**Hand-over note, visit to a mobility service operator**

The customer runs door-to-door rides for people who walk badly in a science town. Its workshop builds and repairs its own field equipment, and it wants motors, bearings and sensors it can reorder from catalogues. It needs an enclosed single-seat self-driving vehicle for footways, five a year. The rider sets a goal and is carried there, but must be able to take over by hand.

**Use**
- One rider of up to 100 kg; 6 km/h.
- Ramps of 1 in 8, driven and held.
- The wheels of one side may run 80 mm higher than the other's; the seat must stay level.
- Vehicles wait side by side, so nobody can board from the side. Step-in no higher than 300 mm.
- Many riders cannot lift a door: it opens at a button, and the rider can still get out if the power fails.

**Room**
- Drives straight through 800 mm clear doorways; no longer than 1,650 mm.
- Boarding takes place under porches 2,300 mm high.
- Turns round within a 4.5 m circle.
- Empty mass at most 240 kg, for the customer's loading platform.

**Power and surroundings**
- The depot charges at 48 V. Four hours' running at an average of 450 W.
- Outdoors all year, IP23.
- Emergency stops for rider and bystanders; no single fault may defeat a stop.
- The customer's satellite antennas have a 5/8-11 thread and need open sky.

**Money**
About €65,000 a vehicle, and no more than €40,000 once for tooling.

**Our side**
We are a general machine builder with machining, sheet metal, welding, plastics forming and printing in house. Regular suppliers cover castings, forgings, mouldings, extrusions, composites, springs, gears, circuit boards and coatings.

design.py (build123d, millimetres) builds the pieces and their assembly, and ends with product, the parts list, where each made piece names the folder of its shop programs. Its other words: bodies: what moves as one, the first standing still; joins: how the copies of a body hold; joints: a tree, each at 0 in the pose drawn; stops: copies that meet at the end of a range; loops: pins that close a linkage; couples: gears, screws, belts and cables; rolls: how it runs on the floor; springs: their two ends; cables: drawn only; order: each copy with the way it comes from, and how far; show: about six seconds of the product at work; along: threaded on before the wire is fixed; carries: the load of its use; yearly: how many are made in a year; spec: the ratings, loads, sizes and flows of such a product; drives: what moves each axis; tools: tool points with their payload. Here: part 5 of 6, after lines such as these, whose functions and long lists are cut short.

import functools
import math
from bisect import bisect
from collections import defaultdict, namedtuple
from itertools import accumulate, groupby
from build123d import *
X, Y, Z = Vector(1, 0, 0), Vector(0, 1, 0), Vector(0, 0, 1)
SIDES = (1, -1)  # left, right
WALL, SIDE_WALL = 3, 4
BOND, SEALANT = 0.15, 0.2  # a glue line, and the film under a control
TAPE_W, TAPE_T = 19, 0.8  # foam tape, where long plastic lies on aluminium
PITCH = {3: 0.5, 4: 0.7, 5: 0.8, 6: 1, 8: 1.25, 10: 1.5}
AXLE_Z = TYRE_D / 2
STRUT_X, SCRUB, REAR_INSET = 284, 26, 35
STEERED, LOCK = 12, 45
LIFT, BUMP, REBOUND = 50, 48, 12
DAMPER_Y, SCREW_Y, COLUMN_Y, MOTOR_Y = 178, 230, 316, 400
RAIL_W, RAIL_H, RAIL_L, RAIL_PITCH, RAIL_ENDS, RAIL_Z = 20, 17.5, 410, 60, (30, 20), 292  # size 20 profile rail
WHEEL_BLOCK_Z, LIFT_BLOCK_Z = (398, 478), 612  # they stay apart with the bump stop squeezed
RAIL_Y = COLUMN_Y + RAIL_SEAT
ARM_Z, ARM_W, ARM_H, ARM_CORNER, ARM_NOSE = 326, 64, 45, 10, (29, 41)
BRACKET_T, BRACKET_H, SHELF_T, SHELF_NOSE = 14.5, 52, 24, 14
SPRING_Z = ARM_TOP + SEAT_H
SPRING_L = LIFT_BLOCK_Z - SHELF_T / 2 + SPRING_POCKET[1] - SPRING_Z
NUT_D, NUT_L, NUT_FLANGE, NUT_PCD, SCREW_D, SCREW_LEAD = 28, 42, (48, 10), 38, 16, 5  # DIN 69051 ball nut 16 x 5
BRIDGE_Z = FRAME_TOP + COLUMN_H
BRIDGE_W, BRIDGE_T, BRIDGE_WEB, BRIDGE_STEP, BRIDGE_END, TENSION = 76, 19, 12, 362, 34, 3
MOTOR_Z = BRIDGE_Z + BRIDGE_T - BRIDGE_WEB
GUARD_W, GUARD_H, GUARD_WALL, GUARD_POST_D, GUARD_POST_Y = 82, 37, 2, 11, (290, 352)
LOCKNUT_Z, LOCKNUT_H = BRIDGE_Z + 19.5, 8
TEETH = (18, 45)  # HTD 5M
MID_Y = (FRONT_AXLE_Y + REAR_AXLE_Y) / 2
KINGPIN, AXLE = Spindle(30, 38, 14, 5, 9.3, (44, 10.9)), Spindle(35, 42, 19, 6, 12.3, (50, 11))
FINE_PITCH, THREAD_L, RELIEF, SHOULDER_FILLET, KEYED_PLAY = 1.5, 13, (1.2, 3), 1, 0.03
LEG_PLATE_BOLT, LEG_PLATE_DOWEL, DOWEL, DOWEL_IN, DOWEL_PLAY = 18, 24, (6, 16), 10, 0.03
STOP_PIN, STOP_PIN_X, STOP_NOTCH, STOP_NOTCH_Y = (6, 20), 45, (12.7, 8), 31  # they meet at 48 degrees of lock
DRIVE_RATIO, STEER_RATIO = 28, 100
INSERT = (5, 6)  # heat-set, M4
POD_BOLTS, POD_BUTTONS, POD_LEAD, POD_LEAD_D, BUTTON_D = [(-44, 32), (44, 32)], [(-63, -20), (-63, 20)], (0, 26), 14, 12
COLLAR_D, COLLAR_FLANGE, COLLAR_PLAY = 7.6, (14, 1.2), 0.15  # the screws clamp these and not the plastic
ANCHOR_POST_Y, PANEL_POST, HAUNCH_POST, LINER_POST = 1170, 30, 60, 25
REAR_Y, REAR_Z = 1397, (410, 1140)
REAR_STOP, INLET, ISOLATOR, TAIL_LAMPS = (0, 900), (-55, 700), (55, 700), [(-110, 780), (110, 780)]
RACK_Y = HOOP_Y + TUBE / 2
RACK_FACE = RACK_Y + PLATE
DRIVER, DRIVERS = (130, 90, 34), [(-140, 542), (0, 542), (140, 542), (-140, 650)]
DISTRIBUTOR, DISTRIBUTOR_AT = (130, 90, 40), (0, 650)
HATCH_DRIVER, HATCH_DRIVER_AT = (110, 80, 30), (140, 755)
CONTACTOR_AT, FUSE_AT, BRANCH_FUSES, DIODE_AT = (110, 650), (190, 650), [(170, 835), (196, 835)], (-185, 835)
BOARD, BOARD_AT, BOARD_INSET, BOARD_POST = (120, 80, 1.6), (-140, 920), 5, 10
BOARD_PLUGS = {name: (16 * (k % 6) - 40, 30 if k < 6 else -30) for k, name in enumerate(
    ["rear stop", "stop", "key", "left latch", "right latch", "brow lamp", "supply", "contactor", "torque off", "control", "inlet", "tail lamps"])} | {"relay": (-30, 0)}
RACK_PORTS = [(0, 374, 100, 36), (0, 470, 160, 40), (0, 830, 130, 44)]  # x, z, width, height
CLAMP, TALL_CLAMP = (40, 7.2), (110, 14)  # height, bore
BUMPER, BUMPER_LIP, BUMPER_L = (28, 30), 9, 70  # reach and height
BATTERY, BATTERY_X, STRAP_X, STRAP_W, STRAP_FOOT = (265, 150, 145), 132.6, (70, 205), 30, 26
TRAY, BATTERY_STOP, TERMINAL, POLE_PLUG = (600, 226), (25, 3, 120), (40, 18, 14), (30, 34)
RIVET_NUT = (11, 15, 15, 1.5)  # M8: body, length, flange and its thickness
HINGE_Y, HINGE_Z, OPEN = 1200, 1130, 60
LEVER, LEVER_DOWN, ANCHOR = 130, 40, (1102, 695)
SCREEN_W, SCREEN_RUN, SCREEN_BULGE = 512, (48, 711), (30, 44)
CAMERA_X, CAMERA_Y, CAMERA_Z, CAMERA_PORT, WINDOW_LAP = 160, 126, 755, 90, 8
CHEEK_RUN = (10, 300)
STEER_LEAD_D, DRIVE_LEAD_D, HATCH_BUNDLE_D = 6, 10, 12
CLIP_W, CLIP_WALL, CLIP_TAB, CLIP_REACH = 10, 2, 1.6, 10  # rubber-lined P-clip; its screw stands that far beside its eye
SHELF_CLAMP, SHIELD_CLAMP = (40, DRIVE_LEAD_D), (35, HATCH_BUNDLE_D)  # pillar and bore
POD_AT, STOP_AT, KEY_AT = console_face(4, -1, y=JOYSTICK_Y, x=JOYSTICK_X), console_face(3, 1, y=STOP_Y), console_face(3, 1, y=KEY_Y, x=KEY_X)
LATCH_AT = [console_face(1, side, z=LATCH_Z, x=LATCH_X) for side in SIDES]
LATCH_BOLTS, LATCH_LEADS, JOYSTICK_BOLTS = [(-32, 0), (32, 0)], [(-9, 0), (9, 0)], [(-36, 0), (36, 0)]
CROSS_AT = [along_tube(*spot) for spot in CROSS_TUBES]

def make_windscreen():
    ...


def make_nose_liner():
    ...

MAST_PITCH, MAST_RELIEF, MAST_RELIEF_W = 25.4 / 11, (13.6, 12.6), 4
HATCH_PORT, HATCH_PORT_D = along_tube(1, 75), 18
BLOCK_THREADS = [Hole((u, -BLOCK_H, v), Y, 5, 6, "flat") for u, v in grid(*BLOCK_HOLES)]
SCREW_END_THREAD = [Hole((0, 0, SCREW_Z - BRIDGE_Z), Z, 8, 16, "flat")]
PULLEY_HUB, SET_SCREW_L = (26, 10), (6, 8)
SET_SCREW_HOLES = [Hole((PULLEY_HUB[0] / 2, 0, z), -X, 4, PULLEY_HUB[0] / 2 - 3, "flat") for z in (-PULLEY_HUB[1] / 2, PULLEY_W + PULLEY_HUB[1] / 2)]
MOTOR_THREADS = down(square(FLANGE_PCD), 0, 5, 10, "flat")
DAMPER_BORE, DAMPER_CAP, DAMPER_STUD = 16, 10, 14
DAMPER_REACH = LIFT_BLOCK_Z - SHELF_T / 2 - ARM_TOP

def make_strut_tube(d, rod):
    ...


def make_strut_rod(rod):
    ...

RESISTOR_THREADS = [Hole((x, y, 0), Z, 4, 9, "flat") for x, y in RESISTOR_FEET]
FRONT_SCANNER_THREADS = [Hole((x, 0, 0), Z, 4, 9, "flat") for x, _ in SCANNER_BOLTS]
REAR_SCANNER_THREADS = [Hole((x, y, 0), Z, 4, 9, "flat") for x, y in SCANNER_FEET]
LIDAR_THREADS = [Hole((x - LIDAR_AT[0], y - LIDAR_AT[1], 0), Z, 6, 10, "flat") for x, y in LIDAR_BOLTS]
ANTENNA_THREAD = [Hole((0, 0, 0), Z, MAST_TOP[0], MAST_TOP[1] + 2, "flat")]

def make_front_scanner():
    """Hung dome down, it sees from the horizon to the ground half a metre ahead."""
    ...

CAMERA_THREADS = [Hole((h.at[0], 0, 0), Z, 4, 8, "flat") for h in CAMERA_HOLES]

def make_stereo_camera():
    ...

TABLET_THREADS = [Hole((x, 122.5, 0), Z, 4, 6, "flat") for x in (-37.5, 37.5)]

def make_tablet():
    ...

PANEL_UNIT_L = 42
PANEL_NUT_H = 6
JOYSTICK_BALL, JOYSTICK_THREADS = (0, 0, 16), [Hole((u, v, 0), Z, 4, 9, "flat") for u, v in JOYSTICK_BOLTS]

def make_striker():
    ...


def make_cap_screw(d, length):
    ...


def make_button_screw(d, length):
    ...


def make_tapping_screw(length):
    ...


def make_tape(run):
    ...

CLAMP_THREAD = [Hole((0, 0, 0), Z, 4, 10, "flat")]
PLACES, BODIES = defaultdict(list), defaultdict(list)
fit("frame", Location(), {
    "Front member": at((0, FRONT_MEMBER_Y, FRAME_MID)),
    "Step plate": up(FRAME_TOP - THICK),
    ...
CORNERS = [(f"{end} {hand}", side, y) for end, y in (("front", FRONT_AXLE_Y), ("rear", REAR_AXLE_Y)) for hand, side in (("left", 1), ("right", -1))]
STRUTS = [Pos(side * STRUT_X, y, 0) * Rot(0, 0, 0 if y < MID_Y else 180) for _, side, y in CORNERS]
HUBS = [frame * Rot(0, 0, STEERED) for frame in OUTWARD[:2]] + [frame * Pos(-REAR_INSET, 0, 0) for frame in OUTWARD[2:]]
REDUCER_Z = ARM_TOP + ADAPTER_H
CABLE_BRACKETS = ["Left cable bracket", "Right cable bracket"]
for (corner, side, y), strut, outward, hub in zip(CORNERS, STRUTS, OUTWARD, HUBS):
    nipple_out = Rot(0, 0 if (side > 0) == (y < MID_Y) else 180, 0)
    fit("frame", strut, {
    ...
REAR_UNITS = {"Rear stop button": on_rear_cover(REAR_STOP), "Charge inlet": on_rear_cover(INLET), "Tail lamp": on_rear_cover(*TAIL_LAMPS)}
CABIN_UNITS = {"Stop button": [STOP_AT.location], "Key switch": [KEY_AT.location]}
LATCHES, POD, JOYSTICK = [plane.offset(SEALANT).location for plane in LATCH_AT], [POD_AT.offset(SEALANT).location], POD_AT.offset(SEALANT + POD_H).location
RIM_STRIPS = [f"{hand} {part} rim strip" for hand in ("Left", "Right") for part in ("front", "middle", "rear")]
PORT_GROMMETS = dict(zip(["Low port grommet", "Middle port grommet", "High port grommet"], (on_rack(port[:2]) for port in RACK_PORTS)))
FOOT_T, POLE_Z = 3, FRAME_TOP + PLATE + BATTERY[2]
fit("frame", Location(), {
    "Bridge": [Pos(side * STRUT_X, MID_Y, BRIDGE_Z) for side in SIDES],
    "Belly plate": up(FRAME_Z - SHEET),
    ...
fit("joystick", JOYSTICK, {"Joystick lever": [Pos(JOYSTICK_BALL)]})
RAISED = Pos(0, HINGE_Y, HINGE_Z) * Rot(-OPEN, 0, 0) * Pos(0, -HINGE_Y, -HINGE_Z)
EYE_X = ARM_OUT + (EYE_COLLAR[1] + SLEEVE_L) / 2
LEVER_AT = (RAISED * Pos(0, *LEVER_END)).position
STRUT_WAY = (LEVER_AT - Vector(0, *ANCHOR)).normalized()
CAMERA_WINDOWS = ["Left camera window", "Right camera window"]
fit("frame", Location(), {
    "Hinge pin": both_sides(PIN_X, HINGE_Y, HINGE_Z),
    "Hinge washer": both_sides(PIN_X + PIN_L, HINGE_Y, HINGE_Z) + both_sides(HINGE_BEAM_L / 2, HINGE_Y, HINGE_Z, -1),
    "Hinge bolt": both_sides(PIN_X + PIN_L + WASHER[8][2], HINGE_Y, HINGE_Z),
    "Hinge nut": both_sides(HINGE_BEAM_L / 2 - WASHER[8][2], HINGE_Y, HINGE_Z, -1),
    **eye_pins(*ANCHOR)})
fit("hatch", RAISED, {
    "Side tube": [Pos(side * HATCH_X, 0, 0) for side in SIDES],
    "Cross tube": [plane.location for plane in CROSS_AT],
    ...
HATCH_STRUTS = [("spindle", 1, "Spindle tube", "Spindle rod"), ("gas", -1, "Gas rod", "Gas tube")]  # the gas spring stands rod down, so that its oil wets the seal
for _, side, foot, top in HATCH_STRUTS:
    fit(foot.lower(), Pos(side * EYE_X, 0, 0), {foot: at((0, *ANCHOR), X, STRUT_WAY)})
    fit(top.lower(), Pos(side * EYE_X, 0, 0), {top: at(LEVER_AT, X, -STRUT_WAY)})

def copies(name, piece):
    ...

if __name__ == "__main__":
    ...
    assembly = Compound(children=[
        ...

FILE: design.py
        *copies("Front scanner", make_front_scanner()),  # Front scanner
        *copies("Scanner screw", make_cap_screw(4, 35)),  # Scanner screw
        *copies("Stereo camera", make_stereo_camera()),  # Stereo camera
        *copies("Camera screw", make_cap_screw(4, 12)),  # Camera screw
        *copies("Windscreen", make_windscreen()),  # Windscreen
        *copies("Screen tape", make_tape(SCREEN_RUN)),  # Screen tape
        *copies("Cheek tape", make_tape(CHEEK_RUN)),  # Cheek tape
        *copies("Dash screw", make_tapping_screw(9.5)),  # Dash screw
        *copies("Tablet", make_tablet()),  # Tablet
        *copies("Tablet screw", make_button_screw(4, 10)),  # Tablet screw
        *copies("Nose liner", make_nose_liner()),  # Nose liner
        *copies("Nose liner screw", make_tapping_screw(13)),  # Nose liner screw
        *copies("Striker", make_striker()),  # Striker
        *copies("Striker screw", make_tapping_screw(13)),  # Striker screw
        *copies("Spindle tube", make_strut_tube(36, 14)),  # Spindle tube
        *copies("Spindle rod", make_strut_rod(14)),  # Spindle rod
        *copies("Gas tube", make_strut_tube(22, 10)),  # Gas tube
        *copies("Gas rod", make_strut_rod(10)),  # Gas rod
    ])


# What each piece is
def made(material, finish, *names, **more):
    return {name: {"folder": name.lower().replace(" ", "_"), "material": material, "finish": finish, **more} for name in names}


def unit(title, finish, material, grams, threads=None):
    """The pieces of one bought unit, each with its grams."""
    return {name: {"bought": title, "finish": finish, "material": material, "grams": mass, **({"threads": threads[name]} if name in (threads or {}) else {})} for name, mass in grams.items()}


def standard(title, *names, **more):
    return {name: {"bought": title, **more} for name in names}


def thread(male, d, pitch, z0, z1):
    return [{"male": male, "d": d, "pitch": pitch, "from": [0, 0, z0], "to": [0, 0, z1]}]


def tapped(holes, pitch=None):
    return [{"male": False, "d": h.d, "pitch": pitch or PITCH[h.d], "from": list(h.at), "to": list(Vector(h.at) + h.along * h.depth)} for h in holes]


def standoff(name, d, length, stud, grams):
    threads = thread(True, d, PITCH[d], 0, -stud) + thread(False, d, PITCH[d], length, length - min(2.5 * d, length - 3))
    return unit(f"hexagon standoff M{d} x {length}, male-female", "zinc steel", "free-cutting steel 11SMnPb30", {name: grams}, {name: threads})


def panel(title, finish, *names):
    return unit(title, finish, "PA6", dict.fromkeys(names, 45), dict.fromkeys(names, thread(True, 22, 1.5, 0, -14)))


def p_clip(bore, grams, *names):
    return unit(f"rubber-lined P-clip {bore} mm, {CLIP_W} wide, for M4", "stainless steel", "stainless steel 304", dict.fromkeys(names, grams))


def locking_nut(name, size, grams):
    return unit(f"ring nut GUK M{size.journal} x {FINE_PITCH} with nylon locking ring", "zinc steel", "steel C45", {name: grams}, {name: thread(False, size.journal, FINE_PITCH, 0, size.nut[1])})


ALUMINIUM, SHEET_ALUMINIUM, STEEL, HARD = "aluminium 6061-T6", "aluminium 5052-H32", "alloy steel 42CrMo4", "bearing steel 100Cr6"
WHITE, BLACK, BLACK_PAINT = "white plastic", "black plastic", "black paint"
LIFT_SERVO_NAME = "servo motor 48 V 200 W 0.64 N m 3000 rpm with 1 N m spring brake and absolute encoder"
DRIVE_NAME = f"brushless servo motor 48 V 600 W 1.91 N m 3000 rpm with planetary reducer size 80 {DRIVE_RATIO}:1, 2 N m spring brake, encoder 1024 lines"
STEER_NAME = f"servo gearmotor 48 V 100 W 0.32 N m 3000 rpm, three-stage planetary reducer size 60 {STEER_RATIO}:1, absolute encoder"
PANEL_NUTS = ["Rear panel nut", "Cabin panel nut", "Isolator nut", "Release nut", "Nose button nut"]
PIECES = {
    **made(ALUMINIUM, BLACK_PAINT, "Front member", "Front rail", "Strut member", "Short rail", "Upright", "Hinge beam", "Anchor beam", "Seat post", "Seat rail", "Hinge plate", "Anchor plate",
           "Battery stop", "Console block", "Step plate", "Side tube", "Cross tube", "Hatch arm"),
    **made(SHEET_ALUMINIUM, BLACK_PAINT, "Floor plate", "Battery tray", "Rack", "Splash shield", "Bay floor", "Left console plate", "Right console plate"),
    **made(SHEET_ALUMINIUM, "aluminium", "Battery strap"),
    **made(SHEET_ALUMINIUM, "black anodised aluminium", "Bulkhead", "Shear plate", "Belly plate", "Mudguard", "Cable post", *CABLE_BRACKETS),
    **made(ALUMINIUM, "aluminium", "Spreader", "Bridge", "Lift bracket", "Carriage plate", "Spring seat", "Steering adapter", "Cover post", "Antenna mast", "Heel trim"),
    **made(ALUMINIUM, "black anodised aluminium", "Column", "Steering arm", "Drive arm", "Leg plate", "Leg", "Hub housing", "Hub cap"),
    **made(STEEL, "zinc steel", "Kingpin", "Axle", "Eye sleeve", "Hinge pin"),
    **made("stainless steel 303", "stainless steel", "Bearing spacer"),
    **made("spring steel", BLACK_PAINT, "Coil spring"),
    **made("ASA", WHITE, "Left side panel", "Right side panel", "Nose panel", inside=BLACK),  # co-extruded sheet, white on black
    **made("ASA", WHITE, "Cowl", "Front lip", "Rear cover"),
    **made("ASA", BLACK, "Roof", "Rear deck"),
    **made("ABS", BLACK, "Left liner", "Right liner", "Dash", "Heel panel", "Nose liner", "Nose cheek"),
    **made("PC", "#16181c plastic", "Sensor fascia"),
    **made("PC", "clear", "Windscreen", *CAMERA_WINDOWS),
    **made("rubber EPDM", "black rubber", "Floor mat", "Battery pad"),
    **made("PA12", BLACK, "Scanner hood", "Roof console", "Left arm cover", "Right arm cover", "Left arm liner", "Right arm liner", "Nose bracket", "Fascia bracket", "Brow bracket", "Roof bracket",
           "Tablet cradle", "Joystick pod", "Left fender bracket", "Right fender bracket", "Belt guard", *RIM_STRIPS),
    **made("PA12", WHITE, "Left cowl block", "Right cowl block"),
    **made("PA12", "dark grey plastic", "Heel grip"),
    **made("FR4", "green plastic", "Safety board"),
    **unit(f"profile rail size 20, {RAIL_L} long, first hole at {RAIL_ENDS[0]}, black chromed against rust", "blackened steel", HARD, {"Profile rail": 907}),
    **unit("profile rail block size 20, HGH20CA, black chromed, with end seals and a side grease nipple", "blackened steel", HARD, {"Lift block": 300, "Wheel block": 300}, dict.fromkeys(["Lift block", "Wheel block"], tapped(BLOCK_THREADS))),
    **unit("ball screw 16 x 5 with flange nut DIN 69051 and wipers, black chromed, one end machined for FK12, the other tapped M8", "blackened steel", HARD, {"Ball screw": 312, "Ball nut": 190},
           {"Ball screw": thread(True, 12, 1, LOCKNUT_Z - BRIDGE_Z - 2, LOCKNUT_Z - BRIDGE_Z + LOCKNUT_H + 1) + tapped(SCREW_END_THREAD)}),
    **unit("heavy washer DIN 7349 for M8", "zinc steel", "steel C45", {"End washer": 9}),
    **unit("support unit FK12 with a pair of 7001 angular-contact bearings", "blackened steel", "steel C45", {"Support housing": 190, "Support bearings": 45}),
    **unit("urethane bump ring 15.5 x 28", "yellow rubber", "TPU", {"Lift stop": 4}),
    **unit("urethane bump ring 15.5 x 21 x 15", "yellow rubber", "TPU", {"Lower lift stop": 3}),
    **unit("locknut M12 x 1", "blackened steel", "steel C45", {"Locknut": 11}, {"Locknut": thread(False, 12, 1, 0, LOCKNUT_H)}),
    **unit(LIFT_SERVO_NAME, BLACK_PAINT, ALUMINIUM, {"Lift motor": 690, "Lift rotor": 260, "Lift brake": 380, "Lift encoder": 70}, {"Lift motor": tapped(MOTOR_THREADS)}),
    **unit(f"toothed pulley HTD 5M, {TEETH[0]} teeth, flanged", "aluminium", ALUMINIUM, {"Motor pulley": 28}, {"Motor pulley": tapped(SET_SCREW_HOLES[:1])}),
    **unit(f"toothed pulley HTD 5M, {TEETH[1]} teeth", "aluminium", ALUMINIUM, {"Screw pulley": 140}, {"Screw pulley": tapped(SET_SCREW_HOLES[1:])}),
    **unit("toothed belt HTD 500-5M-9, 5 mm pitch", "black rubber", "rubber CR", {"Belt": 18}),
    **unit("hydraulic damper 22 x 60 stroke with urethane bump stop", BLACK_PAINT, "mild steel S235", {"Damper tube": 270, "Damper rod": 85, "Bump stop": 8},
           {"Damper tube": thread(True, 8, PITCH[8], 0, -DAMPER_STUD), "Damper rod": thread(True, 8, PITCH[8], DAMPER_REACH + SHELF_T - 4, DAMPER_REACH + SHELF_T + 12)}),
    **unit("tapered roller bearing 32006, sealed", "steel", HARD, {"Kingpin cup": 65, "Kingpin cone": 105}),
    **unit("ball bearing 6007-2RS, 35 x 62 x 14, sealed on both sides", "steel", HARD, {"Hub outer ring": 110, "Hub inner ring": 50}),
    **locking_nut("Kingpin nut", KINGPIN, 50), **locking_nut("Axle nut", AXLE, 65),
    **unit(STEER_NAME, BLACK_PAINT, ALUMINIUM, {"Steering reducer": 720, "Steering shaft": 420, "Steering motor": 330, "Steering rotor": 90, "Steering encoder": 50}),
    **unit(DRIVE_NAME, BLACK_PAINT, ALUMINIUM, {"Drive reducer": 1600, "Drive shaft": 900, "Drive motor": 1500, "Drive rotor": 620, "Drive brake": 700, "Drive encoder": 90}),
    **unit("wheel 300 x 80, foam-filled tyre on an aluminium rim", "black rubber", "rubber NR", {"Tyre": 2600}),
    **unit("wheel 300 x 80, foam-filled tyre on an aluminium rim", "dark grey paint", ALUMINIUM, {"Rim": 950}),
    **unit("lithium-ion battery 48 V 30 Ah 40 A with protection board and thermistor, sealed to IP65", "dark grey plastic", "ABS V0", {"Battery": 10000}),
    **unit("shrouded battery plug 48 V with a 50 A fuse", "red plastic", "PBT-GF30 V0", {"Plus plug": 60}),
    **unit("shrouded battery plug 48 V 60 A", BLACK, "PBT-GF30 V0", {"Minus plug": 40}),
    **unit("two-axis servo driver 48 V 2 x 30 A peak, CAN, two-channel safe torque off, brake chopper", "aluminium", ALUMINIUM, {"Servo driver": 450}),
    **unit("braking resistor 6 ohm 400 W in an aluminium case, IP65", "aluminium", ALUMINIUM, {"Braking resistor": 650}, {"Braking resistor": tapped(RESISTOR_THREADS)}),
    **unit("covered distribution block 58 V 100 A with a minus bar and fuses of 40, 3 x 30 and 10 A", BLACK, "PBT-GF30 V0", {"Distribution block": 380}),
    **unit("two-channel safety relay 24 V 2 W, PL e, with three force-guided contacts and monitored reset", "yellow plastic", "PC-ABS V0", {"Safety relay": 250}),
    **unit("DC motor driver 48 V 10 A, CAN, with soft start, current limit, safe torque off, and inputs for Hall encoder and safety edge", "aluminium", ALUMINIUM, {"Hatch driver": 220}),
    **unit("blocking diode module 100 V 30 A", BLACK, "PBT-GF30 V0", {"Charge diode": 60}),
    **unit("DC converter 48 V to 24 V 300 W", "aluminium", ALUMINIUM, {"Converter": 620}),
    **unit("fanless navigation computer 24 V 60 W with Ethernet switch, CAN and satellite receiver", "dark grey paint", ALUMINIUM, {"Computer": 2600}),
    **unit("real-time motion controller 24 V 10 W, CAN, with watchdog contact and sounder", "dark grey paint", ALUMINIUM, {"Motion controller": 650}),
    **unit("wireless modem 24 V 6 W", "dark grey paint", ALUMINIUM, {"Modem": 300}),
    **unit("contactor 48 V 100 A, 24 V coil, with precharge and mirror contact", BLACK, "PBT-GF30 V0", {"Contactor": 430}),
    **unit("fuse 80 A 58 V in a covered holder", BLACK, "PBT-GF30 V0", {"Fuse holder": 120}),
    **unit("fuse 15 A 58 V in a covered holder", BLACK, "PBT-GF30 V0", {"Branch fuse": 25}),
    **unit("gyro and tilt sensor 24 V, CAN", "orange paint", ALUMINIUM, {"Gyro": 100}),
    **unit("3D dome lidar 24 V 8 W, 360 x 59 degrees, 40 m", BLACK, "PC", {"Front scanner": 270}, {"Front scanner": tapped(FRONT_SCANNER_THREADS)}),
    **unit("2D laser scanner 24 V 4 W, 10 m", BLACK, "PC", {"Rear scanner": 130}, {"Rear scanner": tapped(REAR_SCANNER_THREADS)}),
    **unit("3D lidar 24 V 8 W", "dark grey paint", ALUMINIUM, {"Lidar": 830}, {"Lidar": tapped(LIDAR_THREADS)}),
    **unit("satellite antenna, 5/8-11 mount", WHITE, "ASA", {"Antenna": 380}, {"Antenna": tapped(ANTENNA_THREAD, MAST_PITCH)}),
    **unit(f"stereo camera 24 V 5 W, {2 * CAMERA_X} mm base", BLACK_PAINT, ALUMINIUM, {"Stereo camera": 600}, {"Stereo camera": tapped(CAMERA_THREADS)}),
    **unit("tablet 10 inch, 24 V dock with a contact input", BLACK, "PC-ABS", {"Tablet": 950}, {"Tablet": tapped(TABLET_THREADS)}),
    **unit("flexible LED strip 24 V 6 W in a PVC sleeve", "#4aa3e8 plastic", "PVC", {"Brow lamp": 40}),
    **panel("emergency stop button 22 mm, two opening contacts", "red plastic", "Stop button", "Rear stop button"),
    **panel("key switch 22 mm, off, on and sprung start", "yellow plastic", "Key switch"),
    **panel("push button 22 mm, sealed to IP65", "green plastic", "Nose button"),
    **unit("self-adhesive foam edge pad 10 mm, cut to length", "black rubber", "foam", {"Dash pad": 30}),
    **unit("battery isolator switch 48 V 100 A", "red plastic", "PA6", {"Isolator": 120}, {"Isolator": thread(True, 22, 1.5, 11, -WALL)}),
    **panel("charging socket 48 V 10 A with cap, and an inhibit contact that the plug opens", BLACK, "Charge inlet"),
    **panel("LED tail lamp 24 V 2 W", "red plastic", "Tail lamp"),
    **unit("panel nut M22 x 1.5", BLACK, "PA6", dict.fromkeys(PANEL_NUTS, 3), dict.fromkeys(PANEL_NUTS, thread(False, 22, 1.5, 0, PANEL_NUT_H))),
    **unit("two-axis joystick, spring centred, CAN", BLACK, "PA6", {"Joystick base": 220, "Joystick lever": 60}, {"Joystick base": tapped(JOYSTICK_THREADS)}),
    **unit("electric rotary latch 24 V with switch and a release lever for a Bowden cable", BLACK_PAINT, "steel DC01", {"Latch": 130}),
    **panel("pull handle 22 mm for two Bowden cables", "yellow plastic", "Release handle"),
    **unit("snap-in push button 12 mm", "stainless steel", "PA6", {"Pod button": 4}),
    **unit("switching safety edge, 8k2 end resistor", "black rubber", "rubber EPDM", {"Nose edge": 70}),
    **unit("blind rivet nut M8", "zinc steel", "cold-heading steel C10C", {"Rivet nut": 7}, {"Rivet nut": thread(False, 8, PITCH[8], RIVET_NUT[3], -RIVET_NUT[1])}),
    **unit("latch striker", "zinc steel", "steel DC01", {"Striker": 25}),
    **unit("bucket seat in quilted vinyl, on runners", "#252527 plastic", "PA6-GF30", {"Seat": 12000}),
    **unit("electric spindle actuator 24 V 1500 N 30 mm/s, 140 stroke, with 400 N balance spring, Hall encoder and a friction brake that a hand overrides", BLACK, "mild steel S235", {"Spindle tube": 850, "Spindle rod": 250}),
    **unit("gas spring 10/22, 400 N, 140 stroke", BLACK_PAINT, "mild steel S235", {"Gas tube": 260, "Gas rod": 160}),
    **unit("flanged plain bush 12 x 14 x 10", "bronze", "sintered bronze", {"Hinge bush": 4}),
    **unit(f"hardened dowel pin ISO 8734 {STOP_PIN[0]} x {STOP_PIN[1]}", "steel", HARD, {"Stop pin": 4}),
    **unit(f"flanged collar for M6, {COLLAR_D} x {WALL + COLLAR_PLAY}", "stainless steel", "stainless steel 304", {"Cover collar": 2, "Liner collar": 2}),
    **unit(f"flanged collar for M6, {COLLAR_D} x {SIDE_WALL + COLLAR_PLAY}", "stainless steel", "stainless steel 304", {"Panel collar": 2}),
    **unit(f"double-sided acrylic foam tape {TAPE_W} x {TAPE_T}", "black rubber", "foam", {"Screen tape": 7, "Cheek tape": 3}),
    **unit("ribbed plug for 40 x 40 x 3 tube", BLACK, "LDPE", {"Tube plug": 6}),
    **unit("ribbed plug for 25 x 25 x 3 tube", BLACK, "LDPE", {"Hatch plug": 3}),
    **unit("ribbed plug for 25 x 25 x 3 tube, with a 14 mm cable hole", BLACK, "LDPE", {"Cable bush": 2}),
    **unit(f"grommet for an {HATCH_PORT_D} mm hole", "black rubber", "rubber EPDM", {"Tube grommet": 1, "Shield grommet": 1}),
    **unit(f"grommet for a {POD_LEAD_D} mm hole in an 8 mm wall", "black rubber", "rubber EPDM", {"Console grommet": 1}),

    **unit(f"rubber bumper section {BUMPER[0]} x {BUMPER[1]} with a lip, cut to length", "black rubber", "rubber EPDM", {"Rear bumper": 560}),
    **unit(f"cable clamp on a {CLAMP[0]} mm pillar", BLACK, "PA6", {"Guard clamp": 5}, {"Guard clamp": tapped(CLAMP_THREAD)}),
    **unit(f"cable clamp {DRIVE_LEAD_D} mm on a {SHELF_CLAMP[0]} mm pillar", BLACK, "PA6", {"Shelf clamp": 5}, {"Shelf clamp": tapped(CLAMP_THREAD)}),
    **unit(f"cable clamp on a {TALL_CLAMP[0]} mm pillar", BLACK, "PA6", {"Rack clamp": 9}, {"Rack clamp": tapped(CLAMP_THREAD)}),
    **unit(f"cable clamp {HATCH_BUNDLE_D} mm on a {SHIELD_CLAMP[0]} mm pillar", BLACK, "PA6", {"Shield clamp": 5}, {"Shield clamp": tapped(CLAMP_THREAD)}),
    **p_clip(STEER_LEAD_D, 4, "Steering cable clip", "Console cable clip"), **p_clip(DRIVE_LEAD_D, 5, "Drive cable clip"), **p_clip(HATCH_BUNDLE_D, 6, "Hatch cable clip"),
    **unit("edge grommet, cut to length", "black rubber", "rubber EPDM", dict.fromkeys(["Window grommet", "Floor grommet", *PORT_GROMMETS], 6)),
    **standoff("Board standoff", 3, BOARD_POST, 6, 2), **standoff("Liner standoff", 6, LINER_POST, 10, 16), **standoff("Panel standoff", 6, PANEL_POST, 10, 19),
    **standoff("Haunch standoff", 6, HAUNCH_POST, 8, 39),
    **standard("ISO4762 M3x6", "Board screw"),
    **standard("ISO4762 M4x6", "Console clip screw, nylon patch", finish="stainless steel"),
    **standard("ISO4762 M4x8", "Unit screw, nylon patch", "Strap screw, thread lock"),
    **standard("ISO4762 M4x8", "Hatch clip screw, thread lock", finish="stainless steel"),
    **standard("ISO4762 M4x10", "Joystick screw", "Guard clamp screw"),
    **standard("ISO4762 M4x10", "Mudguard screw, thread lock", "Angle screw, thread lock", finish="stainless steel"),
    **standard("ISO4762 M4x12", "Shelf screw", "Rack clamp screw", "Shield clamp screw", "Camera screw", "Support screw", "Gyro screw", "Latch screw, nylon patch"),
    **standard("ISO4762 M4x12", "Clip screw", finish="stainless steel"), **standard("ISO10511 M4", "Clip nut", finish="stainless steel"),
    **standard("ISO4762 M4x35", "Pod screw", "Scanner screw", finish="blackened steel"),
    **standard("ISO4762 M4x45", "Guard screw, thread lock"),
    **standard("ISO4762 M5x20", "Rail screw", "Motor screw", "Bracket screw", "Nut screw", "Block screw, thread lock"),
    **standard("ISO4762 M5x40", "Reducer screw"),
    **standard("ISO4762 M6x16", "Bulkhead screw, thread lock", "Post screw, thread lock", "Lidar screw"),
    **standard("ISO4762 M6x45", "Hub screw", finish="zinc steel"),
    **standard("ISO4762 M8x12", "Shear screw, thread lock"),
    **standard("ISO4762 M8x16", "Wheel screw, thread lock", "End screw, thread lock", finish="zinc steel"),
    **standard("ISO4762 M8x20", "Seat screw, thread lock"),
    **standard("ISO4762 M8x25", "Crown screw, thread lock", finish="zinc steel"),
    **standard("ISO4762 M8x30", "Column screw, thread lock"),
    **standard("ISO4762 M8x35", "Bridge screw", "Leg screw", finish="zinc steel"),
    **standard("ISO4762 M8x40", "Arm screw", "Hinge bolt", finish="zinc steel"),
    **standard("ISO4762 M8x50", "Eye bolt", finish="blackened steel"),
    **standard("ISO4762 M8x55", "Console screw, thread lock"),
    **standard("ISO4762 M8x60", "Plate screw", finish="zinc steel"),
    **standard("ISO7380 M4x8", "Rim screw", finish="blackened steel"),
    **standard("ISO7380 M4x10", "Tablet screw", finish="blackened steel"),
    **standard("ISO7380 M6x16", "Cover screw", "Panel screw", "Deck screw", finish="stainless steel"),
    **standard("ISO7380 M6x16", "Liner screw", finish="blackened steel"),
    **standard("TAPPING 4.2x9.5", "Dash screw", finish="blackened steel"),
    **standard("TAPPING 4.2x13", "Belly screw", "Lip screw", "Heel screw", "Nose liner screw", "Striker screw", finish="blackened steel"),
    **standard("TAPPING 4.2x16", "Fender screw"),
    **standard("TAPPING 4.2x32", "Hood screw"),
    **standard(f"ISO4026 M4x{SET_SCREW_L[0]}", "Motor set screw, thread lock"), **standard(f"ISO4026 M4x{SET_SCREW_L[1]}", "Pulley set screw, thread lock"),
    **standard("ISO10511 M4", "Gyro nut"), **standard("ISO7040 M6", "Deck nut"), **standard("ISO7040 M8", "Damper nut", "Eye nut", "Hinge nut"),
    **standard("ISO4035 M16x1.5", "Mast nut"), **standard("ISO7089 M8", "Eye washer", "Hinge washer"), **standard(f"INSERT M4x{INSERT[1]}", "Rim insert"),
    **standard(f"ISO2338 {DOWEL[0]}x{DOWEL[1]}", "Dowel", "Column dowel", "Plate dowel")}
PIECES["Bump stop"].update(finish="yellow rubber", material="TPU")


def every(*names):
    return [f"{name}-{n + 1}" for name in names for n in range(len(PLACES[name]))]


def place_of(copy):
    name, _, number = copy.rpartition("-")
    return PLACES[name][int(number) - 1]


def on_side(side, *names):
    return [copy for copy in every(*names) if place_of(copy).position.X * side > 0]


def at_corner(k, *names):
    _, side, y = CORNERS[k]
    return [copy for copy in on_side(side, *names) if (place_of(copy).position.Y < MID_Y) == (y < MID_Y)]


def point(frame, *local):
    return [round(v, 3) for v in (frame * Pos(*local)).position]


def heading(frame, way):
    return [round(v, 6) for v in (frame * Pos(way)).position - frame.position]


# Joins
def joined(how, firsts, seconds):
    return [[a, b, how] for a in firsts for b in seconds]


def paired(how, first, second):
    """Shares the copies of the first piece evenly among those of the second."""
    firsts, seconds = every(first), every(second)
    return [[a, seconds[n * len(seconds) // len(firsts)], how] for n, a in enumerate(firsts)]


JOINS = [  # the welds are TIG fillets
    *joined("weld", every("Front rail"), ["Front member-1", "Strut member-1", "Floor plate-1"]),
    ["Step plate-1", "Front member-1", "weld"], ["Floor plate-1", "Strut member-1", "weld"], *joined("weld", every("Splash shield"), every("Rack", "Bay floor")), ["Bay floor-1", "Rack-1", "weld"],
    *joined("weld", every("Short rail")[:-2], every("Strut member", "Battery tray")),
    *joined("weld", every("Short rail")[-2:], ["Strut member-2"]),
    *[[upright, rail, "weld"] for upright, rail in zip(every("Upright"), every("Short rail")[-2:])],
    *joined("weld", every("Upright"), every("Hinge beam", "Anchor beam", "Rack")),
    *joined("weld", every("Seat post"), ["Strut member-1"]), *joined("weld", every("Battery stop"), every("Battery tray")),
    *paired("weld", "Seat rail", "Seat post"), *paired("weld", "Seat rail", "Upright"),
    *joined("weld", every("Hinge plate"), every("Hinge beam")), *joined("weld", every("Anchor plate"), every("Anchor beam")),
    *joined("weld", every("Cross tube"), every("Side tube")), *paired("weld", "Hatch arm", "Side tube"),
    *paired("press", "Hub outer ring", "Hub housing"), *paired("press", "Kingpin cup", "Steering arm"), *paired("press", "Stop pin", "Kingpin"),
    *paired("press", "Column dowel", "Column"), *paired("press", "Plate dowel", "Leg plate"),
    *paired("press", "Dowel", "Leg"), *paired("press", "Lift stop", "Ball screw"), *paired("press", "Lower lift stop", "Ball screw"), *paired("press", "Hinge bush", "Hatch arm"),
    *[[plug, tube_name, "press"] for plug, tube_name in zip(every("Tube plug"), sorted(2 * every("Strut member")) + every("Short rail")[-2:])],
    *[[insert, f"{RIM_STRIPS[n // 2]}-1", "press"] for n, insert in enumerate(every("Rim insert"))],  # melted in
    *paired("press", "Hatch plug", "Side tube"), *paired("press", "Cable bush", "Side tube"), *paired("snap", "Tube grommet", "Side tube"),
    *joined("snap", every(*PORT_GROMMETS), ["Rack-1"]), *joined("snap", every("Window grommet"), ["Bulkhead-2"]),
    ["Floor grommet-1", "Bay floor-1", "snap"], ["Console grommet-1", "Right console plate-1", "snap"], *paired("snap", "Shield grommet", "Splash shield"), ["Rear bumper-1", "Rack-1", "glue"],
    *paired("press", "Plus plug", "Battery"), *paired("press", "Minus plug", "Battery"),
    *joined("glue", every(*RIM_STRIPS[:3]), ["Left side panel-1"]), *joined("glue", every(*RIM_STRIPS[3:]), ["Right side panel-1"]),
    *paired("glue", "Battery pad", "Battery strap"), *paired("crimp", "Rivet nut", "Seat rail"), *paired("snap", "Pod button", "Joystick pod"),
    ["Console block-1", "Left console plate-1", "weld"], ["Console block-2", "Right console plate-1", "weld"],
    ["Nose edge-1", "Nose panel-1", "glue"], *joined("glue", every(*CAMERA_WINDOWS), ["Sensor fascia-1"]), ["Heel trim-1", "Heel panel-1", "glue"],
    *joined("glue", ["Nose bracket-1"], ["Cross tube-1", "Nose panel-1"]),
    *joined("glue", ["Fascia bracket-1"], ["Cross tube-2", "Nose panel-1", "Sensor fascia-1"]),
    *joined("glue", ["Brow bracket-1"], ["Cross tube-3", "Cowl-1"]),
    *joined("glue", ["Roof console-1"], ["Cross tube-4", "Roof-1"]),
    *joined("glue", ["Roof bracket-1"], ["Cross tube-5", "Roof-1"]),
    *joined("glue", ["Left cowl block-1"], ["Side tube-1", "Cowl-1"]), *joined("glue", ["Right cowl block-1"], ["Side tube-2", "Cowl-1"]),
    *paired("glue", "Screen tape", "Side tube"), *joined("glue", ["Windscreen-1"], every("Screen tape")),
    *paired("glue", "Cheek tape", "Side tube"), *paired("glue", "Nose cheek", "Cheek tape"),
    ["Brow lamp-1", "Sensor fascia-1", "glue"], ["Left arm cover-1", "Hatch arm-1", "glue"], ["Right arm cover-1", "Hatch arm-2", "glue"],
    ["Left arm liner-1", "Hatch arm-1", "glue"], ["Right arm liner-1", "Hatch arm-2", "glue"], ["Tablet cradle-1", "Dash-1", "glue"], ["Dash pad-1", "Dash-1", "glue"], ["Heel grip-1", "Heel panel-1", "glue"],
    ["Left fender bracket-1", "Left side panel-1", "glue"], ["Right fender bracket-1", "Right side panel-1", "glue"]]

# Motion
JOINTS, COUPLES, DRIVES, STOPS, SPRINGS = [], [], [], [], []


def joint(name, kind, parent, body, where, axis, travel=None, **more):
    JOINTS.append({"name": name, "type": kind, "on": parent, "moves": body, "at": list(where), "axis": list(axis), **({"range": travel} if travel else {}), **more})


for k, ((corner, side, y), strut, hub) in enumerate(zip(CORNERS, STRUTS, HUBS)):
    lift, arm, wheel, screw_body, rotor = (f"{corner} {word}" for word in ("lift", "arm", "wheel", "screw", "lift rotor"))
    joint(lift, "slide", "frame", lift, point(strut, 0, RAIL_Y, LIFT_BLOCK_Z), Z, [-LIFT, LIFT])
    joint(f"{corner} spring", "slide", lift, arm, point(strut, 0, RAIL_Y, WHEEL_BLOCK_Z[0]), Z, [-REBOUND, BUMP], after={lift: REBOUND})  # it rebounds as the lift unloads it
    joint(screw_body, "hinge", "frame", screw_body, point(strut, 0, SCREW_Y, BRIDGE_Z), Z)
    joint(rotor, "hinge", "frame", rotor, point(strut, 0, MOTOR_Y, MOTOR_Z), Z)
    COUPLES += [{"follows": screw_body, "drive": lift, "ratio": -360 / SCREW_LEAD, "between": at_corner(k, "Ball screw", "Ball nut"), "unit": True},
                {"follows": rotor, "drive": screw_body, "between": at_corner(k, "Motor pulley", "Screw pulley"), "belt": at_corner(k, "Belt")[0]}]
    DRIVES.append({"joint": lift, "by": at_corner(k, "Lift motor", "Lift rotor"), "rated": 1700, "peak": 4500, "speed": 100, "brake": True})
    STOPS += [{"joint": lift, "at": -LIFT, "between": at_corner(k, "Ball nut", "Lower lift stop")},
              {"joint": lift, "at": LIFT, "between": at_corner(k, "Ball nut", "Lift stop")},
              {"joint": f"{corner} spring", "at": -REBOUND, "between": at_corner(k, "Damper tube", "Damper rod")},
              {"joint": f"{corner} spring", "at": BUMP, "between": at_corner(k, "Damper tube", "Bump stop")}]
    SPRINGS.append({"copy": at_corner(k, "Coil spring")[0], "from": [arm, point(strut, 0, SCREW_Y, SPRING_Z)], "to": [lift, point(strut, 0, SCREW_Y, SPRING_Z + SPRING_L)]})
    centre, axle = point(hub, SCRUB, 0, AXLE_Z), heading(hub, X * side)
    if y < MID_Y:
        steering, rotor = f"{corner} steering", f"{corner} steering rotor"
        joint(steering, "hinge", arm, f"{corner} knuckle", point(hub, 0, 0, ARM_Z), Z, [-LOCK - STEERED, LOCK - STEERED])
        joint(rotor, "hinge", arm, rotor, point(hub, 0, 0, REDUCER_Z), Z)
        joint(wheel, "hinge", f"{corner} knuckle", wheel, centre, axle)
        COUPLES.append({"follows": rotor, "drive": steering, "ratio": -STEER_RATIO, "between": at_corner(k, "Steering rotor", "Steering shaft"), "unit": True})
        DRIVES.append({"joint": steering, "by": at_corner(k, "Steering motor", "Steering rotor"), "rated": 24, "peak": 54, "speed": 45})
    else:
        rotor = f"{corner} drive rotor"
        joint(wheel, "hinge", arm, wheel, centre, axle)
        joint(rotor, "hinge", arm, rotor, centre, axle)
        COUPLES.append({"follows": rotor, "drive": wheel, "ratio": DRIVE_RATIO, "between": at_corner(k, "Drive rotor", "Drive shaft"), "unit": True})
        DRIVES.append({"joint": wheel, "by": at_corner(k, "Drive motor", "Drive rotor"), "rated": 50, "peak": 90, "speed": 636, "brake": True})  # the peak is the driver's 30 A
joint("hatch", "hinge", "frame", "hatch", (0, HINGE_Y, HINGE_Z), X, [0, OPEN])
for kind, side, foot, top in HATCH_STRUTS:
    joint(f"{kind} swing", "hinge", "frame", foot.lower(), (side * EYE_X, *ANCHOR), X)
    joint(f"{kind} stroke", "slide", foot.lower(), top.lower(), (side * EYE_X, *ANCHOR), STRUT_WAY)
joint("joystick", "ball", "frame", "joystick", point(JOYSTICK, *JOYSTICK_BALL), POD_AT.z_dir, {"tilt": [-18, 18], "lean": [-18, 18], "turn": [-18, 18]}, holds_by="hand")  # the lever does not twist
DRIVES.append({"joint": "hatch", "by": every("Spindle tube", "Spindle rod"), "rated": 150, "peak": 190, "speed": 13, "brake": True})  # on the strut's shortest arm, 100 mm
LOOPS = [{"between": [top.lower(), "hatch"], "at": list(LEVER_AT + X * side * EYE_X), "axis": list(X)} for _, side, _, top in HATCH_STRUTS]


# Order of assembly
def put(names, way=None, travel=60):
    return [{"put": names, **({"from": list(way), "travel": travel} if way else {})}]


def own(names, way=Z, travel=50):
    """Steps that bring each copy in along one of its own axes."""
    steps = defaultdict(list)
    for name in names:
        steps[tuple(heading(place_of(name), way))].append(name)
    return [step for direction, alike in steps.items() for step in put(alike, direction, travel)]


def moved(names, *path):
    return [{"put": names, "path": [list(move) for move in path]}]


def group(name, steps):
    return [{"group": name, "steps": steps}]


def strut_steps(k):
    corner, side, y = CORNERS[k]
    out, back = Vector(heading(HUBS[k], X)), Vector(heading(STRUTS[k], Y))

    def its(*names):
        return at_corner(k, *names)

    hub = group(f"{corner} hub", put(its("Hub housing")) + put(its("Hub outer ring", "Hub inner ring")[::2], -out, 30) + put(its("Bearing spacer"), out)
                + put(its("Hub outer ring", "Hub inner ring")[1::2], out, 30) + put(its("Axle"), out, 80) + own(its("Axle nut"), travel=30))
    leg = put(its("Leg")) + own(its("Dowel"), travel=20) + put([f"@{corner} hub"], out, 40)
    if y < MID_Y:
        leg += put(its("Hub cap"), -out, 20) + own(its("Hub screw"), travel=60) + put(its("Kingpin"), Z, 20) + own(its("Stop pin"), travel=20) + own(its("Crown screw, thread lock"), travel=90)
        arm = (put(its("Kingpin cup", "Kingpin cone")[::2], -Z, 30) + put(its("Kingpin cup", "Kingpin cone")[1::2], Z, 30) + put([f"@{corner} leg"], -Z, 80) + own(its("Kingpin nut"), travel=30)
               + put(its("Steering adapter"), Z, 30) + put(its("Steering reducer", "Steering shaft", "Steering motor", "Steering rotor", "Steering encoder"), Z, 60) + own(its("Reducer screw"), travel=60))
    else:
        leg += put(its("Drive reducer", "Drive shaft", "Drive motor", "Drive rotor", "Drive brake", "Drive encoder"), -out, 70)
        leg += own(its("Hub screw"), travel=220)
        leg += put(its("Leg plate"), Z, 20) + own(its("Leg screw", "Plate dowel"))
        arm = put([f"@{corner} leg"], -Z, 40) + own(its("Plate screw"), travel=70)
    carriage = (put(its("Steering arm", "Drive arm")) + put(its("Carriage plate"), back, 20) + own(its("Arm screw")) + put(its("Wheel block"), back, 20) + own(its("Block screw, thread lock"), travel=30)
                + put(its("Mudguard"), -Z, 20) + own(its("Mudguard screw, thread lock"), travel=20) + arm + put(its("Spring seat"), Z, 140) + put(its("Coil spring"), Z, 100) + put(its("Damper tube", "Damper rod", "Bump stop"), Z, 30)
                + put(its("Rim", "Tyre"), out, 120) + own(its("Wheel screw, thread lock")))
    bracket = put(its("Lift block")) + put(its("Lift bracket"), -back, 20) + own(its("Bracket screw"), travel=30)
    screw_set = put(its("Ball screw", "Ball nut")) + put(its("Lower lift stop"), -Z, 30) + own(its("End washer"), travel=20) + own(its("End screw, thread lock"), travel=30)
    column = (put(its("Column")) + own(its("Column dowel"), travel=20) + put(its("Profile rail"), -back, 20) + own(its("Rail screw"), travel=40) + put([f"@{corner} carriage"], Z, 420) + put([f"@{corner} bracket"], Z, 140)
              + own(its("Damper nut"), travel=90) + put([f"@{corner} ball screw"], Z, 200) + own(its("Nut screw"), travel=140) + put(its("Lift stop"), Z, 80))
    holder = group(f"{corner} cable holder", put(its("Cable post", *CABLE_BRACKETS)) + own(its("Steering cable clip", "Drive cable clip")) + own(its("Clip screw")) + own(its("Clip nut")))
    holder += put([f"@{corner} cable holder"], Z, 200) if y < MID_Y else moved([f"@{corner} cable holder"], Z * 30 - out * 5, Y * 300)
    return (hub + group(f"{corner} leg", leg) + group(f"{corner} carriage", carriage) + group(f"{corner} bracket", bracket) + group(f"{corner} ball screw", screw_set)
            + group(f"{corner} strut", column) + put([f"@{corner} strut"], X * side, 420) + put(its("Spreader"), X * side) + own(its("Column screw, thread lock"), travel=70)
            + holder + own(its("Angle screw, thread lock"), travel=20))


def bridge_steps(side):
    name, corners = f"{'left' if side > 0 else 'right'} bridge", [k for k, (_, hand, _) in enumerate(CORNERS) if hand == side]
    steps = put(on_side(side, "Bridge"))
    for k in corners:
        steps += put(at_corner(k, "Support housing", "Support bearings"), -Z, 30) + put(at_corner(k, "Lift motor", "Lift rotor", "Lift brake", "Lift encoder"), -Z)
    steps = (group(name, steps + own(on_side(side, "Support screw", "Motor screw"))) + put([f"@{name}"], Z, 200) + own(on_side(side, "Bridge screw", "Locknut")))
    for k in corners:
        drive = f"{CORNERS[k][0]} belt drive"
        steps += group(drive, put(at_corner(k, "Motor pulley")) + moved(at_corner(k, "Belt"), Vector(heading(STRUTS[k], Y)) * 120, Z * 30) + put(at_corner(k, "Screw pulley"), Z, 30))
        steps += put([f"@{drive}"], Z) + own(at_corner(k, "Motor set screw, thread lock", "Pulley set screw, thread lock"), travel=40)
        guard = f"{CORNERS[k][0]} guard"
        steps += group(guard, put(at_corner(k, "Belt guard")) + own(at_corner(k, "Guard clamp")) + own(at_corner(k, "Guard clamp screw"))) + put([f"@{guard}"], Z)
    return steps + own(on_side(side, "Guard screw, thread lock"))


FRAME_STEPS = (put(["Strut member-1"]) + put(every("Front rail"), -Y) + put(["Front member-1"], -Y) + put(["Step plate-1"], -Y) + put(every("Short rail")[:-2], Y) + put(["Strut member-2"], Y) + put(every("Short rail")[-2:], Y)
               + put(every("Floor plate", "Battery tray"), Z) + put(every("Battery stop", "Upright", "Seat post"), Z) + put(every("Seat rail"), Z) + put(every("Anchor beam"), -Y) + put(every("Hinge beam"), Z)
               + [step for side in SIDES for step in put(on_side(side, "Hinge plate", "Anchor plate"), X * side)] + put(every("Rack"), Y) + put(every("Splash shield"), Y, 260) + put(every("Bay floor"), Y, 260)
               + own(every("Tube plug")[-2:], travel=30))
ELECTRIC_STEPS = (group("front bulkhead", put(["Bulkhead-1"]) + own(every("Gyro")) + own(every("Gyro screw")) + own(every("Gyro nut"))) + moved(["@front bulkhead"], Y * 10, X * 700)
                  + put(["Bulkhead-2"], X, 700) + own(every("Bulkhead screw, thread lock", "Window grommet", "Floor grommet", "Shield grommet", *PORT_GROMMETS), travel=30)
                  + put(every("Rear deck"), Z, 120) + own(every("Deck screw", "Lidar", "Antenna mast")) + moved(every("Deck nut", "Lidar screw", "Mast nut"), -Z * 115, Y * 300) + own(every("Antenna"))
                  + own(every("Servo driver", "Converter", "Computer", "Motion controller", "Modem", "Contactor", "Fuse holder", "Branch fuse", "Distribution block", "Safety relay", "Hatch driver",
                              "Charge diode", "Board standoff", "Cover post"), travel=260)
                  + own(every("Safety board"), travel=260) + own(every("Unit screw, nylon patch", "Board screw"), travel=260) + own(every("Post screw, thread lock"), travel=30)
                  + put(every("Shelf clamp", "Rack clamp"), Y, 260) + put(every("Braking resistor"), Y, 150) + put(every("Rear scanner"), Y, 100) + own(every("Shelf screw", "Rack clamp screw"), travel=30)
                  + [step for side in SIDES for name in ("Shield clamp", "Shield clamp screw") for step in own(on_side(side, name))] + put(every("Rear bumper"), Y, 100))
CABIN_STEPS = put(every("Front lip"), Z) + put(every("Floor mat"), Z) + own(every("Lip screw", "Liner standoff", "Rivet nut"), travel=30)
for side, hand in zip(SIDES, ("Left", "Right")):
    console = f"{hand.lower()} console"
    CABIN_STEPS += group(console, put(every(f"{hand} console plate")) + put(on_side(side, "Console block"), X * side)) + moved([f"@{console}"], -X * side * 65, Z * 600)
    CABIN_STEPS += own(on_side(side, "Console screw, thread lock"), travel=70) + moved(on_side(side, "Battery"), Z * 30, X * side * 400)
    CABIN_STEPS += own(on_side(side, "Console cable clip")) + own(on_side(side, "Console clip screw, nylon patch"))
    for strap, pad in zip(on_side(side, "Battery strap"), on_side(side, "Battery pad")):
        CABIN_STEPS += group(f"padded {strap.lower()}", put([strap]) + put([pad], -Z, 160)) + moved([f"@padded {strap.lower()}"], Z * 30, X * side * 400)
CABIN_STEPS += (own(every("Strap screw, thread lock", "Plus plug", "Minus plug"), travel=30)
                + group("left liner", put(["Left liner-1"]) + own(every(*CABIN_UNITS)) + own(every("Cabin panel nut"), -Z, 40)) + put(["@left liner"], Z, 1000) + put(["Right liner-1"], Z, 1000)
                + own(every("Liner collar"), travel=30) + own(every("Liner screw"), travel=30) + own(every("Latch", "Release handle")) + own(every("Latch screw, nylon patch"), travel=30) + own(every("Release nut"), -Z, 80)
                + put(every("Heel panel"), Z, 700) + own(every("Heel grip", "Heel screw"), travel=30) + put(every("Heel trim"), -Y, 30)
                + moved(every("Seat"), Z * 80, -Y * 50, Z * 700) + own(every("Seat screw, thread lock", "Console grommet"), travel=30)
                + group("pod", put(every("Joystick pod")) + put(every("Joystick base", "Joystick lever"), POD_AT.z_dir) + own(every("Joystick screw", "Pod button"), travel=30))
                + put(["@pod"], POD_AT.z_dir, 300) + own(every("Pod screw")) + own(every("Shear plate")) + own(every("Shear screw, thread lock"), travel=30))
CABIN_STEPS += put(every("Belly plate"), -Z, 30) + own(every("Belly screw") + every("Tube plug")[:-2], travel=30)
AHEAD, ABOVE = (Vector(heading(RAISED, way)) for way in (-Y, Z))
HATCH_STEPS = (put(["Side tube-1"]) + put(every("Cross tube"), -X) + put(["Side tube-2"], -X) + [step for side in SIDES for step in put(on_side(side, "Hatch arm"), X * side)]
               + own(every("Hinge bush"), -Z, 20) + own(every("Hinge pin"), -Z, 20) + own(every("Hatch plug", "Cable bush", "Tube grommet"), travel=20)
               + [step for side in SIDES for name in ("Hatch cable clip", "Hatch clip screw, thread lock") for step in own(on_side(side, name))]
               + [step for name, tube_at in zip(["Nose bracket-1", "Fascia bracket-1", "Brow bracket-1", None, "Roof bracket-1"], CROSS_AT) if name for step in put([name], heading(RAISED, tube_at.z_dir), 120)]
               + put(["Roof console-1"], heading(RAISED, -CROSS_AT[3].z_dir), 120)
               + own(every("Screen tape", "Cheek tape"), travel=30) + put(["Left cowl block-1", "Left arm cover-1", "Nose cheek-1"], X) + put(["Right cowl block-1", "Right arm cover-1", "Nose cheek-2"], -X)
               + put(["Left arm liner-1"], -X) + put(["Right arm liner-1"], X) + own(every("Stereo camera"), travel=120) + own(every("Camera screw"), travel=30) + own(every("Windscreen")) + put(every("Roof"), ABOVE, 200)
               + group("fascia", put(every("Sensor fascia")) + put(every(*CAMERA_WINDOWS), -AHEAD) + own(every("Nose button")) + own(every("Nose button nut"), -Z, 40)) + put(["@fascia"], AHEAD, 150) + put(every("Nose panel"), AHEAD, 150) + put(every("Nose edge"), -ABOVE, 400)
               + put(every("Cowl"), AHEAD, 250) + put(every("Brow lamp"), AHEAD, 80)
               + group("scanner", put(every("Scanner hood")) + own(every("Front scanner"), travel=100) + own(every("Scanner screw"), travel=30)) + put(["@scanner"], AHEAD, 120) + own(every("Hood screw"), travel=36)
               + own(every("Nose liner"), -Z) + own(every("Striker", "Nose liner screw")) + own(every("Striker screw"))
               + put(every("Dash"), -AHEAD, 120) + own(every("Dash screw"), travel=30) + put(every("Dash pad"), -AHEAD, 120)
               + group("tablet", put(every("Tablet cradle")) + own(every("Tablet")) + own(every("Tablet screw"), travel=20)) + put(["@tablet"], -AHEAD, 120))
CLOSING_STEPS = group("hatch", HATCH_STEPS) + put(["@hatch"], Z, 500) + own(every("Hinge washer")[:2], travel=20) + own(every("Hinge bolt"))
for kind, side, hand in (("Spindle", 1, "Left"), ("Gas", -1, "Right")):
    strips = every(*(name for name in RIM_STRIPS if name.startswith(hand)))
    for name in on_side(side, "Hinge washer")[1:] + on_side(side, "Hinge nut"):
        CLOSING_STEPS += moved([name], -X * side * 16, (0, 60, -70), X * side * 200)
    CLOSING_STEPS += own(on_side(side, "Eye sleeve")) + put(every(f"{kind} tube", f"{kind} rod"), X * side, 100) + own(on_side(side, "Eye washer")[::2]) + own(on_side(side, "Eye bolt"), travel=60)
    for name, way in zip(on_side(side, "Eye washer")[1::2] + on_side(side, "Eye nut"), ((0, 0, -45), (0, 30, 65)) * 2):
        CLOSING_STEPS += moved([name], -X * side * 14, way, X * side * 200)
    CLOSING_STEPS += (own(on_side(side, "Panel standoff", "Haunch standoff"))
                      + group(f"{hand.lower()} side", put(every(f"{hand} side panel")) + put(every(f"{hand} fender bracket") + strips, -X * side, 120) + own(on_side(side, "Rim insert"), travel=20))
                      + put([f"@{hand.lower()} side"], X * side, 200) + own(on_side(side, "Panel collar"), travel=30) + own(on_side(side, "Panel screw", "Fender screw", "Rim screw"), travel=30))
CLOSING_STEPS += (group("rear cover", put(every("Rear cover")) + own(every(*REAR_UNITS)) + own(every("Rear panel nut", "Isolator"), -Z) + own(every("Isolator nut")))
                  + put(["@rear cover"], Y, 150) + own(every("Cover collar"), travel=30) + own(every("Cover screw"), travel=30))
ORDER = FRAME_STEPS + [step for k in range(4) for step in strut_steps(k)] + bridge_steps(1) + bridge_steps(-1) + ELECTRIC_STEPS + CABIN_STEPS + CLOSING_STEPS

# Rails: 48 V, 80 A from the two batteries (a 50 A fuse in each plus plug) through fuse, isolator and contactor to the distribution block, in single cores of 10 mm2.
# The block feeds each servo driver by two single cores of 6 mm2 (40 A for the wheel drives, 30 A for the others), and the hatch driver by 2 x 1.5 mm2 (10 A).
# The converter (behind the isolator) and the charge inlet (before it, dead behind its diode) each have a fuse of 15 A (2.5 mm2).
# 24 V, 12 A from the converter to computer, motion controller, safety board and the drivers' logic and brake outputs: 200 W at most.
# Drivers 1 and 3: the right and left lift servos; driver 2: both wheel drives, and the braking resistor that takes what full batteries refuse; driver 4: both steering servos.
# One hybrid cable a motor carries phases (1.5 mm2 for the wheel drives), brake and encoder; one bus cable carries 24 V, CAN and both torque-off lines from driver to driver.
# Safety board: each stop button has one contact in each of the safety relay's two channels. Key, the inlet's inhibit contact and the controller's watchdog lie in the relay's supply.
# The relay's three contacts feed the contactor's coil and the two torque-off lines, so that all brakes close. Only the key's start position resets it, by way of the contactor's mirror contact.
# The board also switches latches and lamps for the motion controller, and reports to it when both latches' switches are shut.
# Hatch driver: gives the actuator 24 V, limits the closing force to 100 N at the cowl, and reverses on the nose's safety edge or when the Hall pulses slow down.
# Motion controller: drivers, gyro and joystick by CAN; the pod's buttons (open and shut) are inputs of the joystick, and the nose's (open) is one of the tablet's dock.
# It opens the hatch only while front lidar and rear scanners see nobody in its swing.
# It heeds the nose's button only between rides, and keeps a press for 30 s, so that whoever pressed it can step back first.
# Computer (Ethernet with 24 V): scanners, lidar, camera, tablet, modem, motion controller; coaxial to the antenna.
# Without power, the release handle opens both latches by two Bowden cables, and the springs carry the hatch.
# The cables to wheels and hatch are of a high-flex PUR type; each hangs in a service loop between a clip on the moving part and a clamp on the frame.
# At the hinge the cables of a side lie in one braided sleeve, taped to fill clip and clamp; sleeves and the ties that bundle the fixed runs are left out
CABLES, RED, DARK, ORANGE, GREY = [], "red rubber", "black rubber", "orange rubber", "grey rubber"


def cable(d, finish, *legs, bend=3.3):
    """Each leg is a body and the corners of the cable's run on it; from one leg to the next it hangs free. A corner's fourth number is its radius."""
    through = []
    for body, *corners in legs:
        corners, radii = [Vector(*list(corner)[:3]) for corner in corners], [(*corner, bend * d)[3] for corner in corners]
        ways = [(b - a).normalized() for a, b in zip(corners, corners[1:])]
        marks = [(corners[0], ways[0])]
        for corner, radius, before, after in zip(corners[1:], radii[1:], ways, ways[1:]):
            back = radius * math.tan(math.radians(before.get_angle(after)) / 2)
            marks += [(corner - before * back, before), (corner + after * back, after)] * (back > 0.1)
        through += [[body, [round(v, 2) for v in spot], [round(v, 4) for v in way]] for spot, way in marks + [(corners[-1], ways[-1])]]
    CABLES.append({"d": d, "finish": finish, "through": [mark for mark, _ in groupby(through)]})


def service_loop(start, end, way, length):
    """A U of that much cable, which leaves start along that way and comes back to end: its first corner, its crown and its second corner."""
    lead = (end - start).dot(way)
    across = end - start - way * lead
    radius = across.length / 2
    turn = start + way * ((length - math.pi * radius + lead) / 2 + radius)
    return (*turn, radius), turn + across / 2, (*(turn + across), radius)


def strip(place, size, x, edge):
    """A terminal x from a boxed unit's middle, on its upper (1) or lower (-1) strip."""
    return Vector(place[0] + x, RACK_FACE + size[2] / 2, place[1] + edge * (size[1] / 2 - 4))


def plug(name):
    u, v = BOARD_PLUGS[name]
    return Vector(BOARD_AT[0] - u, RACK_FACE + BOARD_POST + BOARD[2], BOARD_AT[1] + v)


def rear_unit(place):
    return Vector(place[0], REAR_Y + WALL - PANEL_UNIT_L, place[1])


def jumper(start, end, level):
    """Corners from one place behind the rack to another, by way of a level that far from its face."""
    start, end = Vector(start), Vector(end)
    return [start, (start.X, RACK_FACE + level, start.Z), (end.X, RACK_FACE + level, end.Z), end]


def ported(x, z, end, level):
    """Corners from the front of the rack through one of its ports to a terminal."""
    return jumper((x, PORT_Y, z), end, level)


def raised(*corners):
    return ["hatch", *(point(RAISED, *corner) for corner in corners)]


def from_latch(side, lead, behind):
    """The first corners of a lead that leaves a latch through the console's wall."""
    return [LATCH_AT[side < 0].from_local_coords((*LATCH_LEADS[lead], z)) for z in (SEALANT, -behind)]


PORT_Y, LOW_PORT, MID_PORT, HIGH_PORT = RACK_Y - 84, *(port[1] for port in RACK_PORTS)
PLUG_Z, DUCT_Z, CLAMP_Z = POLE_Z + POLE_PLUG[1], 790, BRIDGE_Z + BRIDGE_T + GUARD_H + CLAMP[0]
FUSE_IN, FUSE_OUT = (Vector(FUSE_AT[0], RACK_FACE + 32, FUSE_AT[1] + v) for v in (-26, 26))
MAINS_IN, MAINS_OUT, COIL = (Vector(CONTACTOR_AT[0] + u, RACK_FACE + 58, CONTACTOR_AT[1] + v) for u, v in ((0, 14), (0, -14), (-16, 0)))
for finish, way, x, end, level in ((RED, 1, 44, FUSE_IN, 96), (DARK, -1, 54, strip(DISTRIBUTOR_AT, DISTRIBUTOR, 42, -1), 86)):  # plus and minus
    y = MID_Y + way * TERMINAL[0]
    cable(7, finish, ["frame", (-BATTERY_X, y, PLUG_Z), (-BATTERY_X, y, PLUG_Z + 26), (BATTERY_X - 4, y, PLUG_Z + 26), (BATTERY_X - 4, y, PLUG_Z)])
    cable(7, finish, ["frame", (BATTERY_X + 4, y, PLUG_Z), (BATTERY_X + 4, y, MID_PORT + 10), (x, y, MID_PORT + 10), *ported(x, MID_PORT + 10, end, level)])
cable(7, RED, ["frame", *jumper(FUSE_OUT, rear_unit(ISOLATOR) + X * 5, 150)])
cable(7, RED, ["frame", *jumper(rear_unit(ISOLATOR) - Z * 5, MAINS_IN, 110)])
cable(7, RED, ["frame", *jumper(MAINS_OUT, strip(DISTRIBUTOR_AT, DISTRIBUTOR, 42, 1), 100)])
for k, (u, edge, v) in enumerate(((-40, -1, 30), (18, -1, -30), (2, -1, -30), (-40, 1, 30))):
    for finish, lane in ((RED, 0), (DARK, 7)):
        cable(5.5, finish, ["frame", *jumper(strip(DISTRIBUTOR_AT, DISTRIBUTOR, u + lane, edge), strip(DRIVERS[k], DRIVER, v + lane, 1), 52 + 12 * (k == 2) + lane)])
cable(7, ORANGE, ["frame", *jumper(strip(DISTRIBUTOR_AT, DISTRIBUTOR, 28, 1), strip(HATCH_DRIVER_AT, HATCH_DRIVER, -20, -1), 72)])
FUSED, DIODE = ([[Vector(x, RACK_FACE + 24, z + v) for v in (-14, 14)] for x, z in places] for places in (BRANCH_FUSES, [DIODE_AT]))
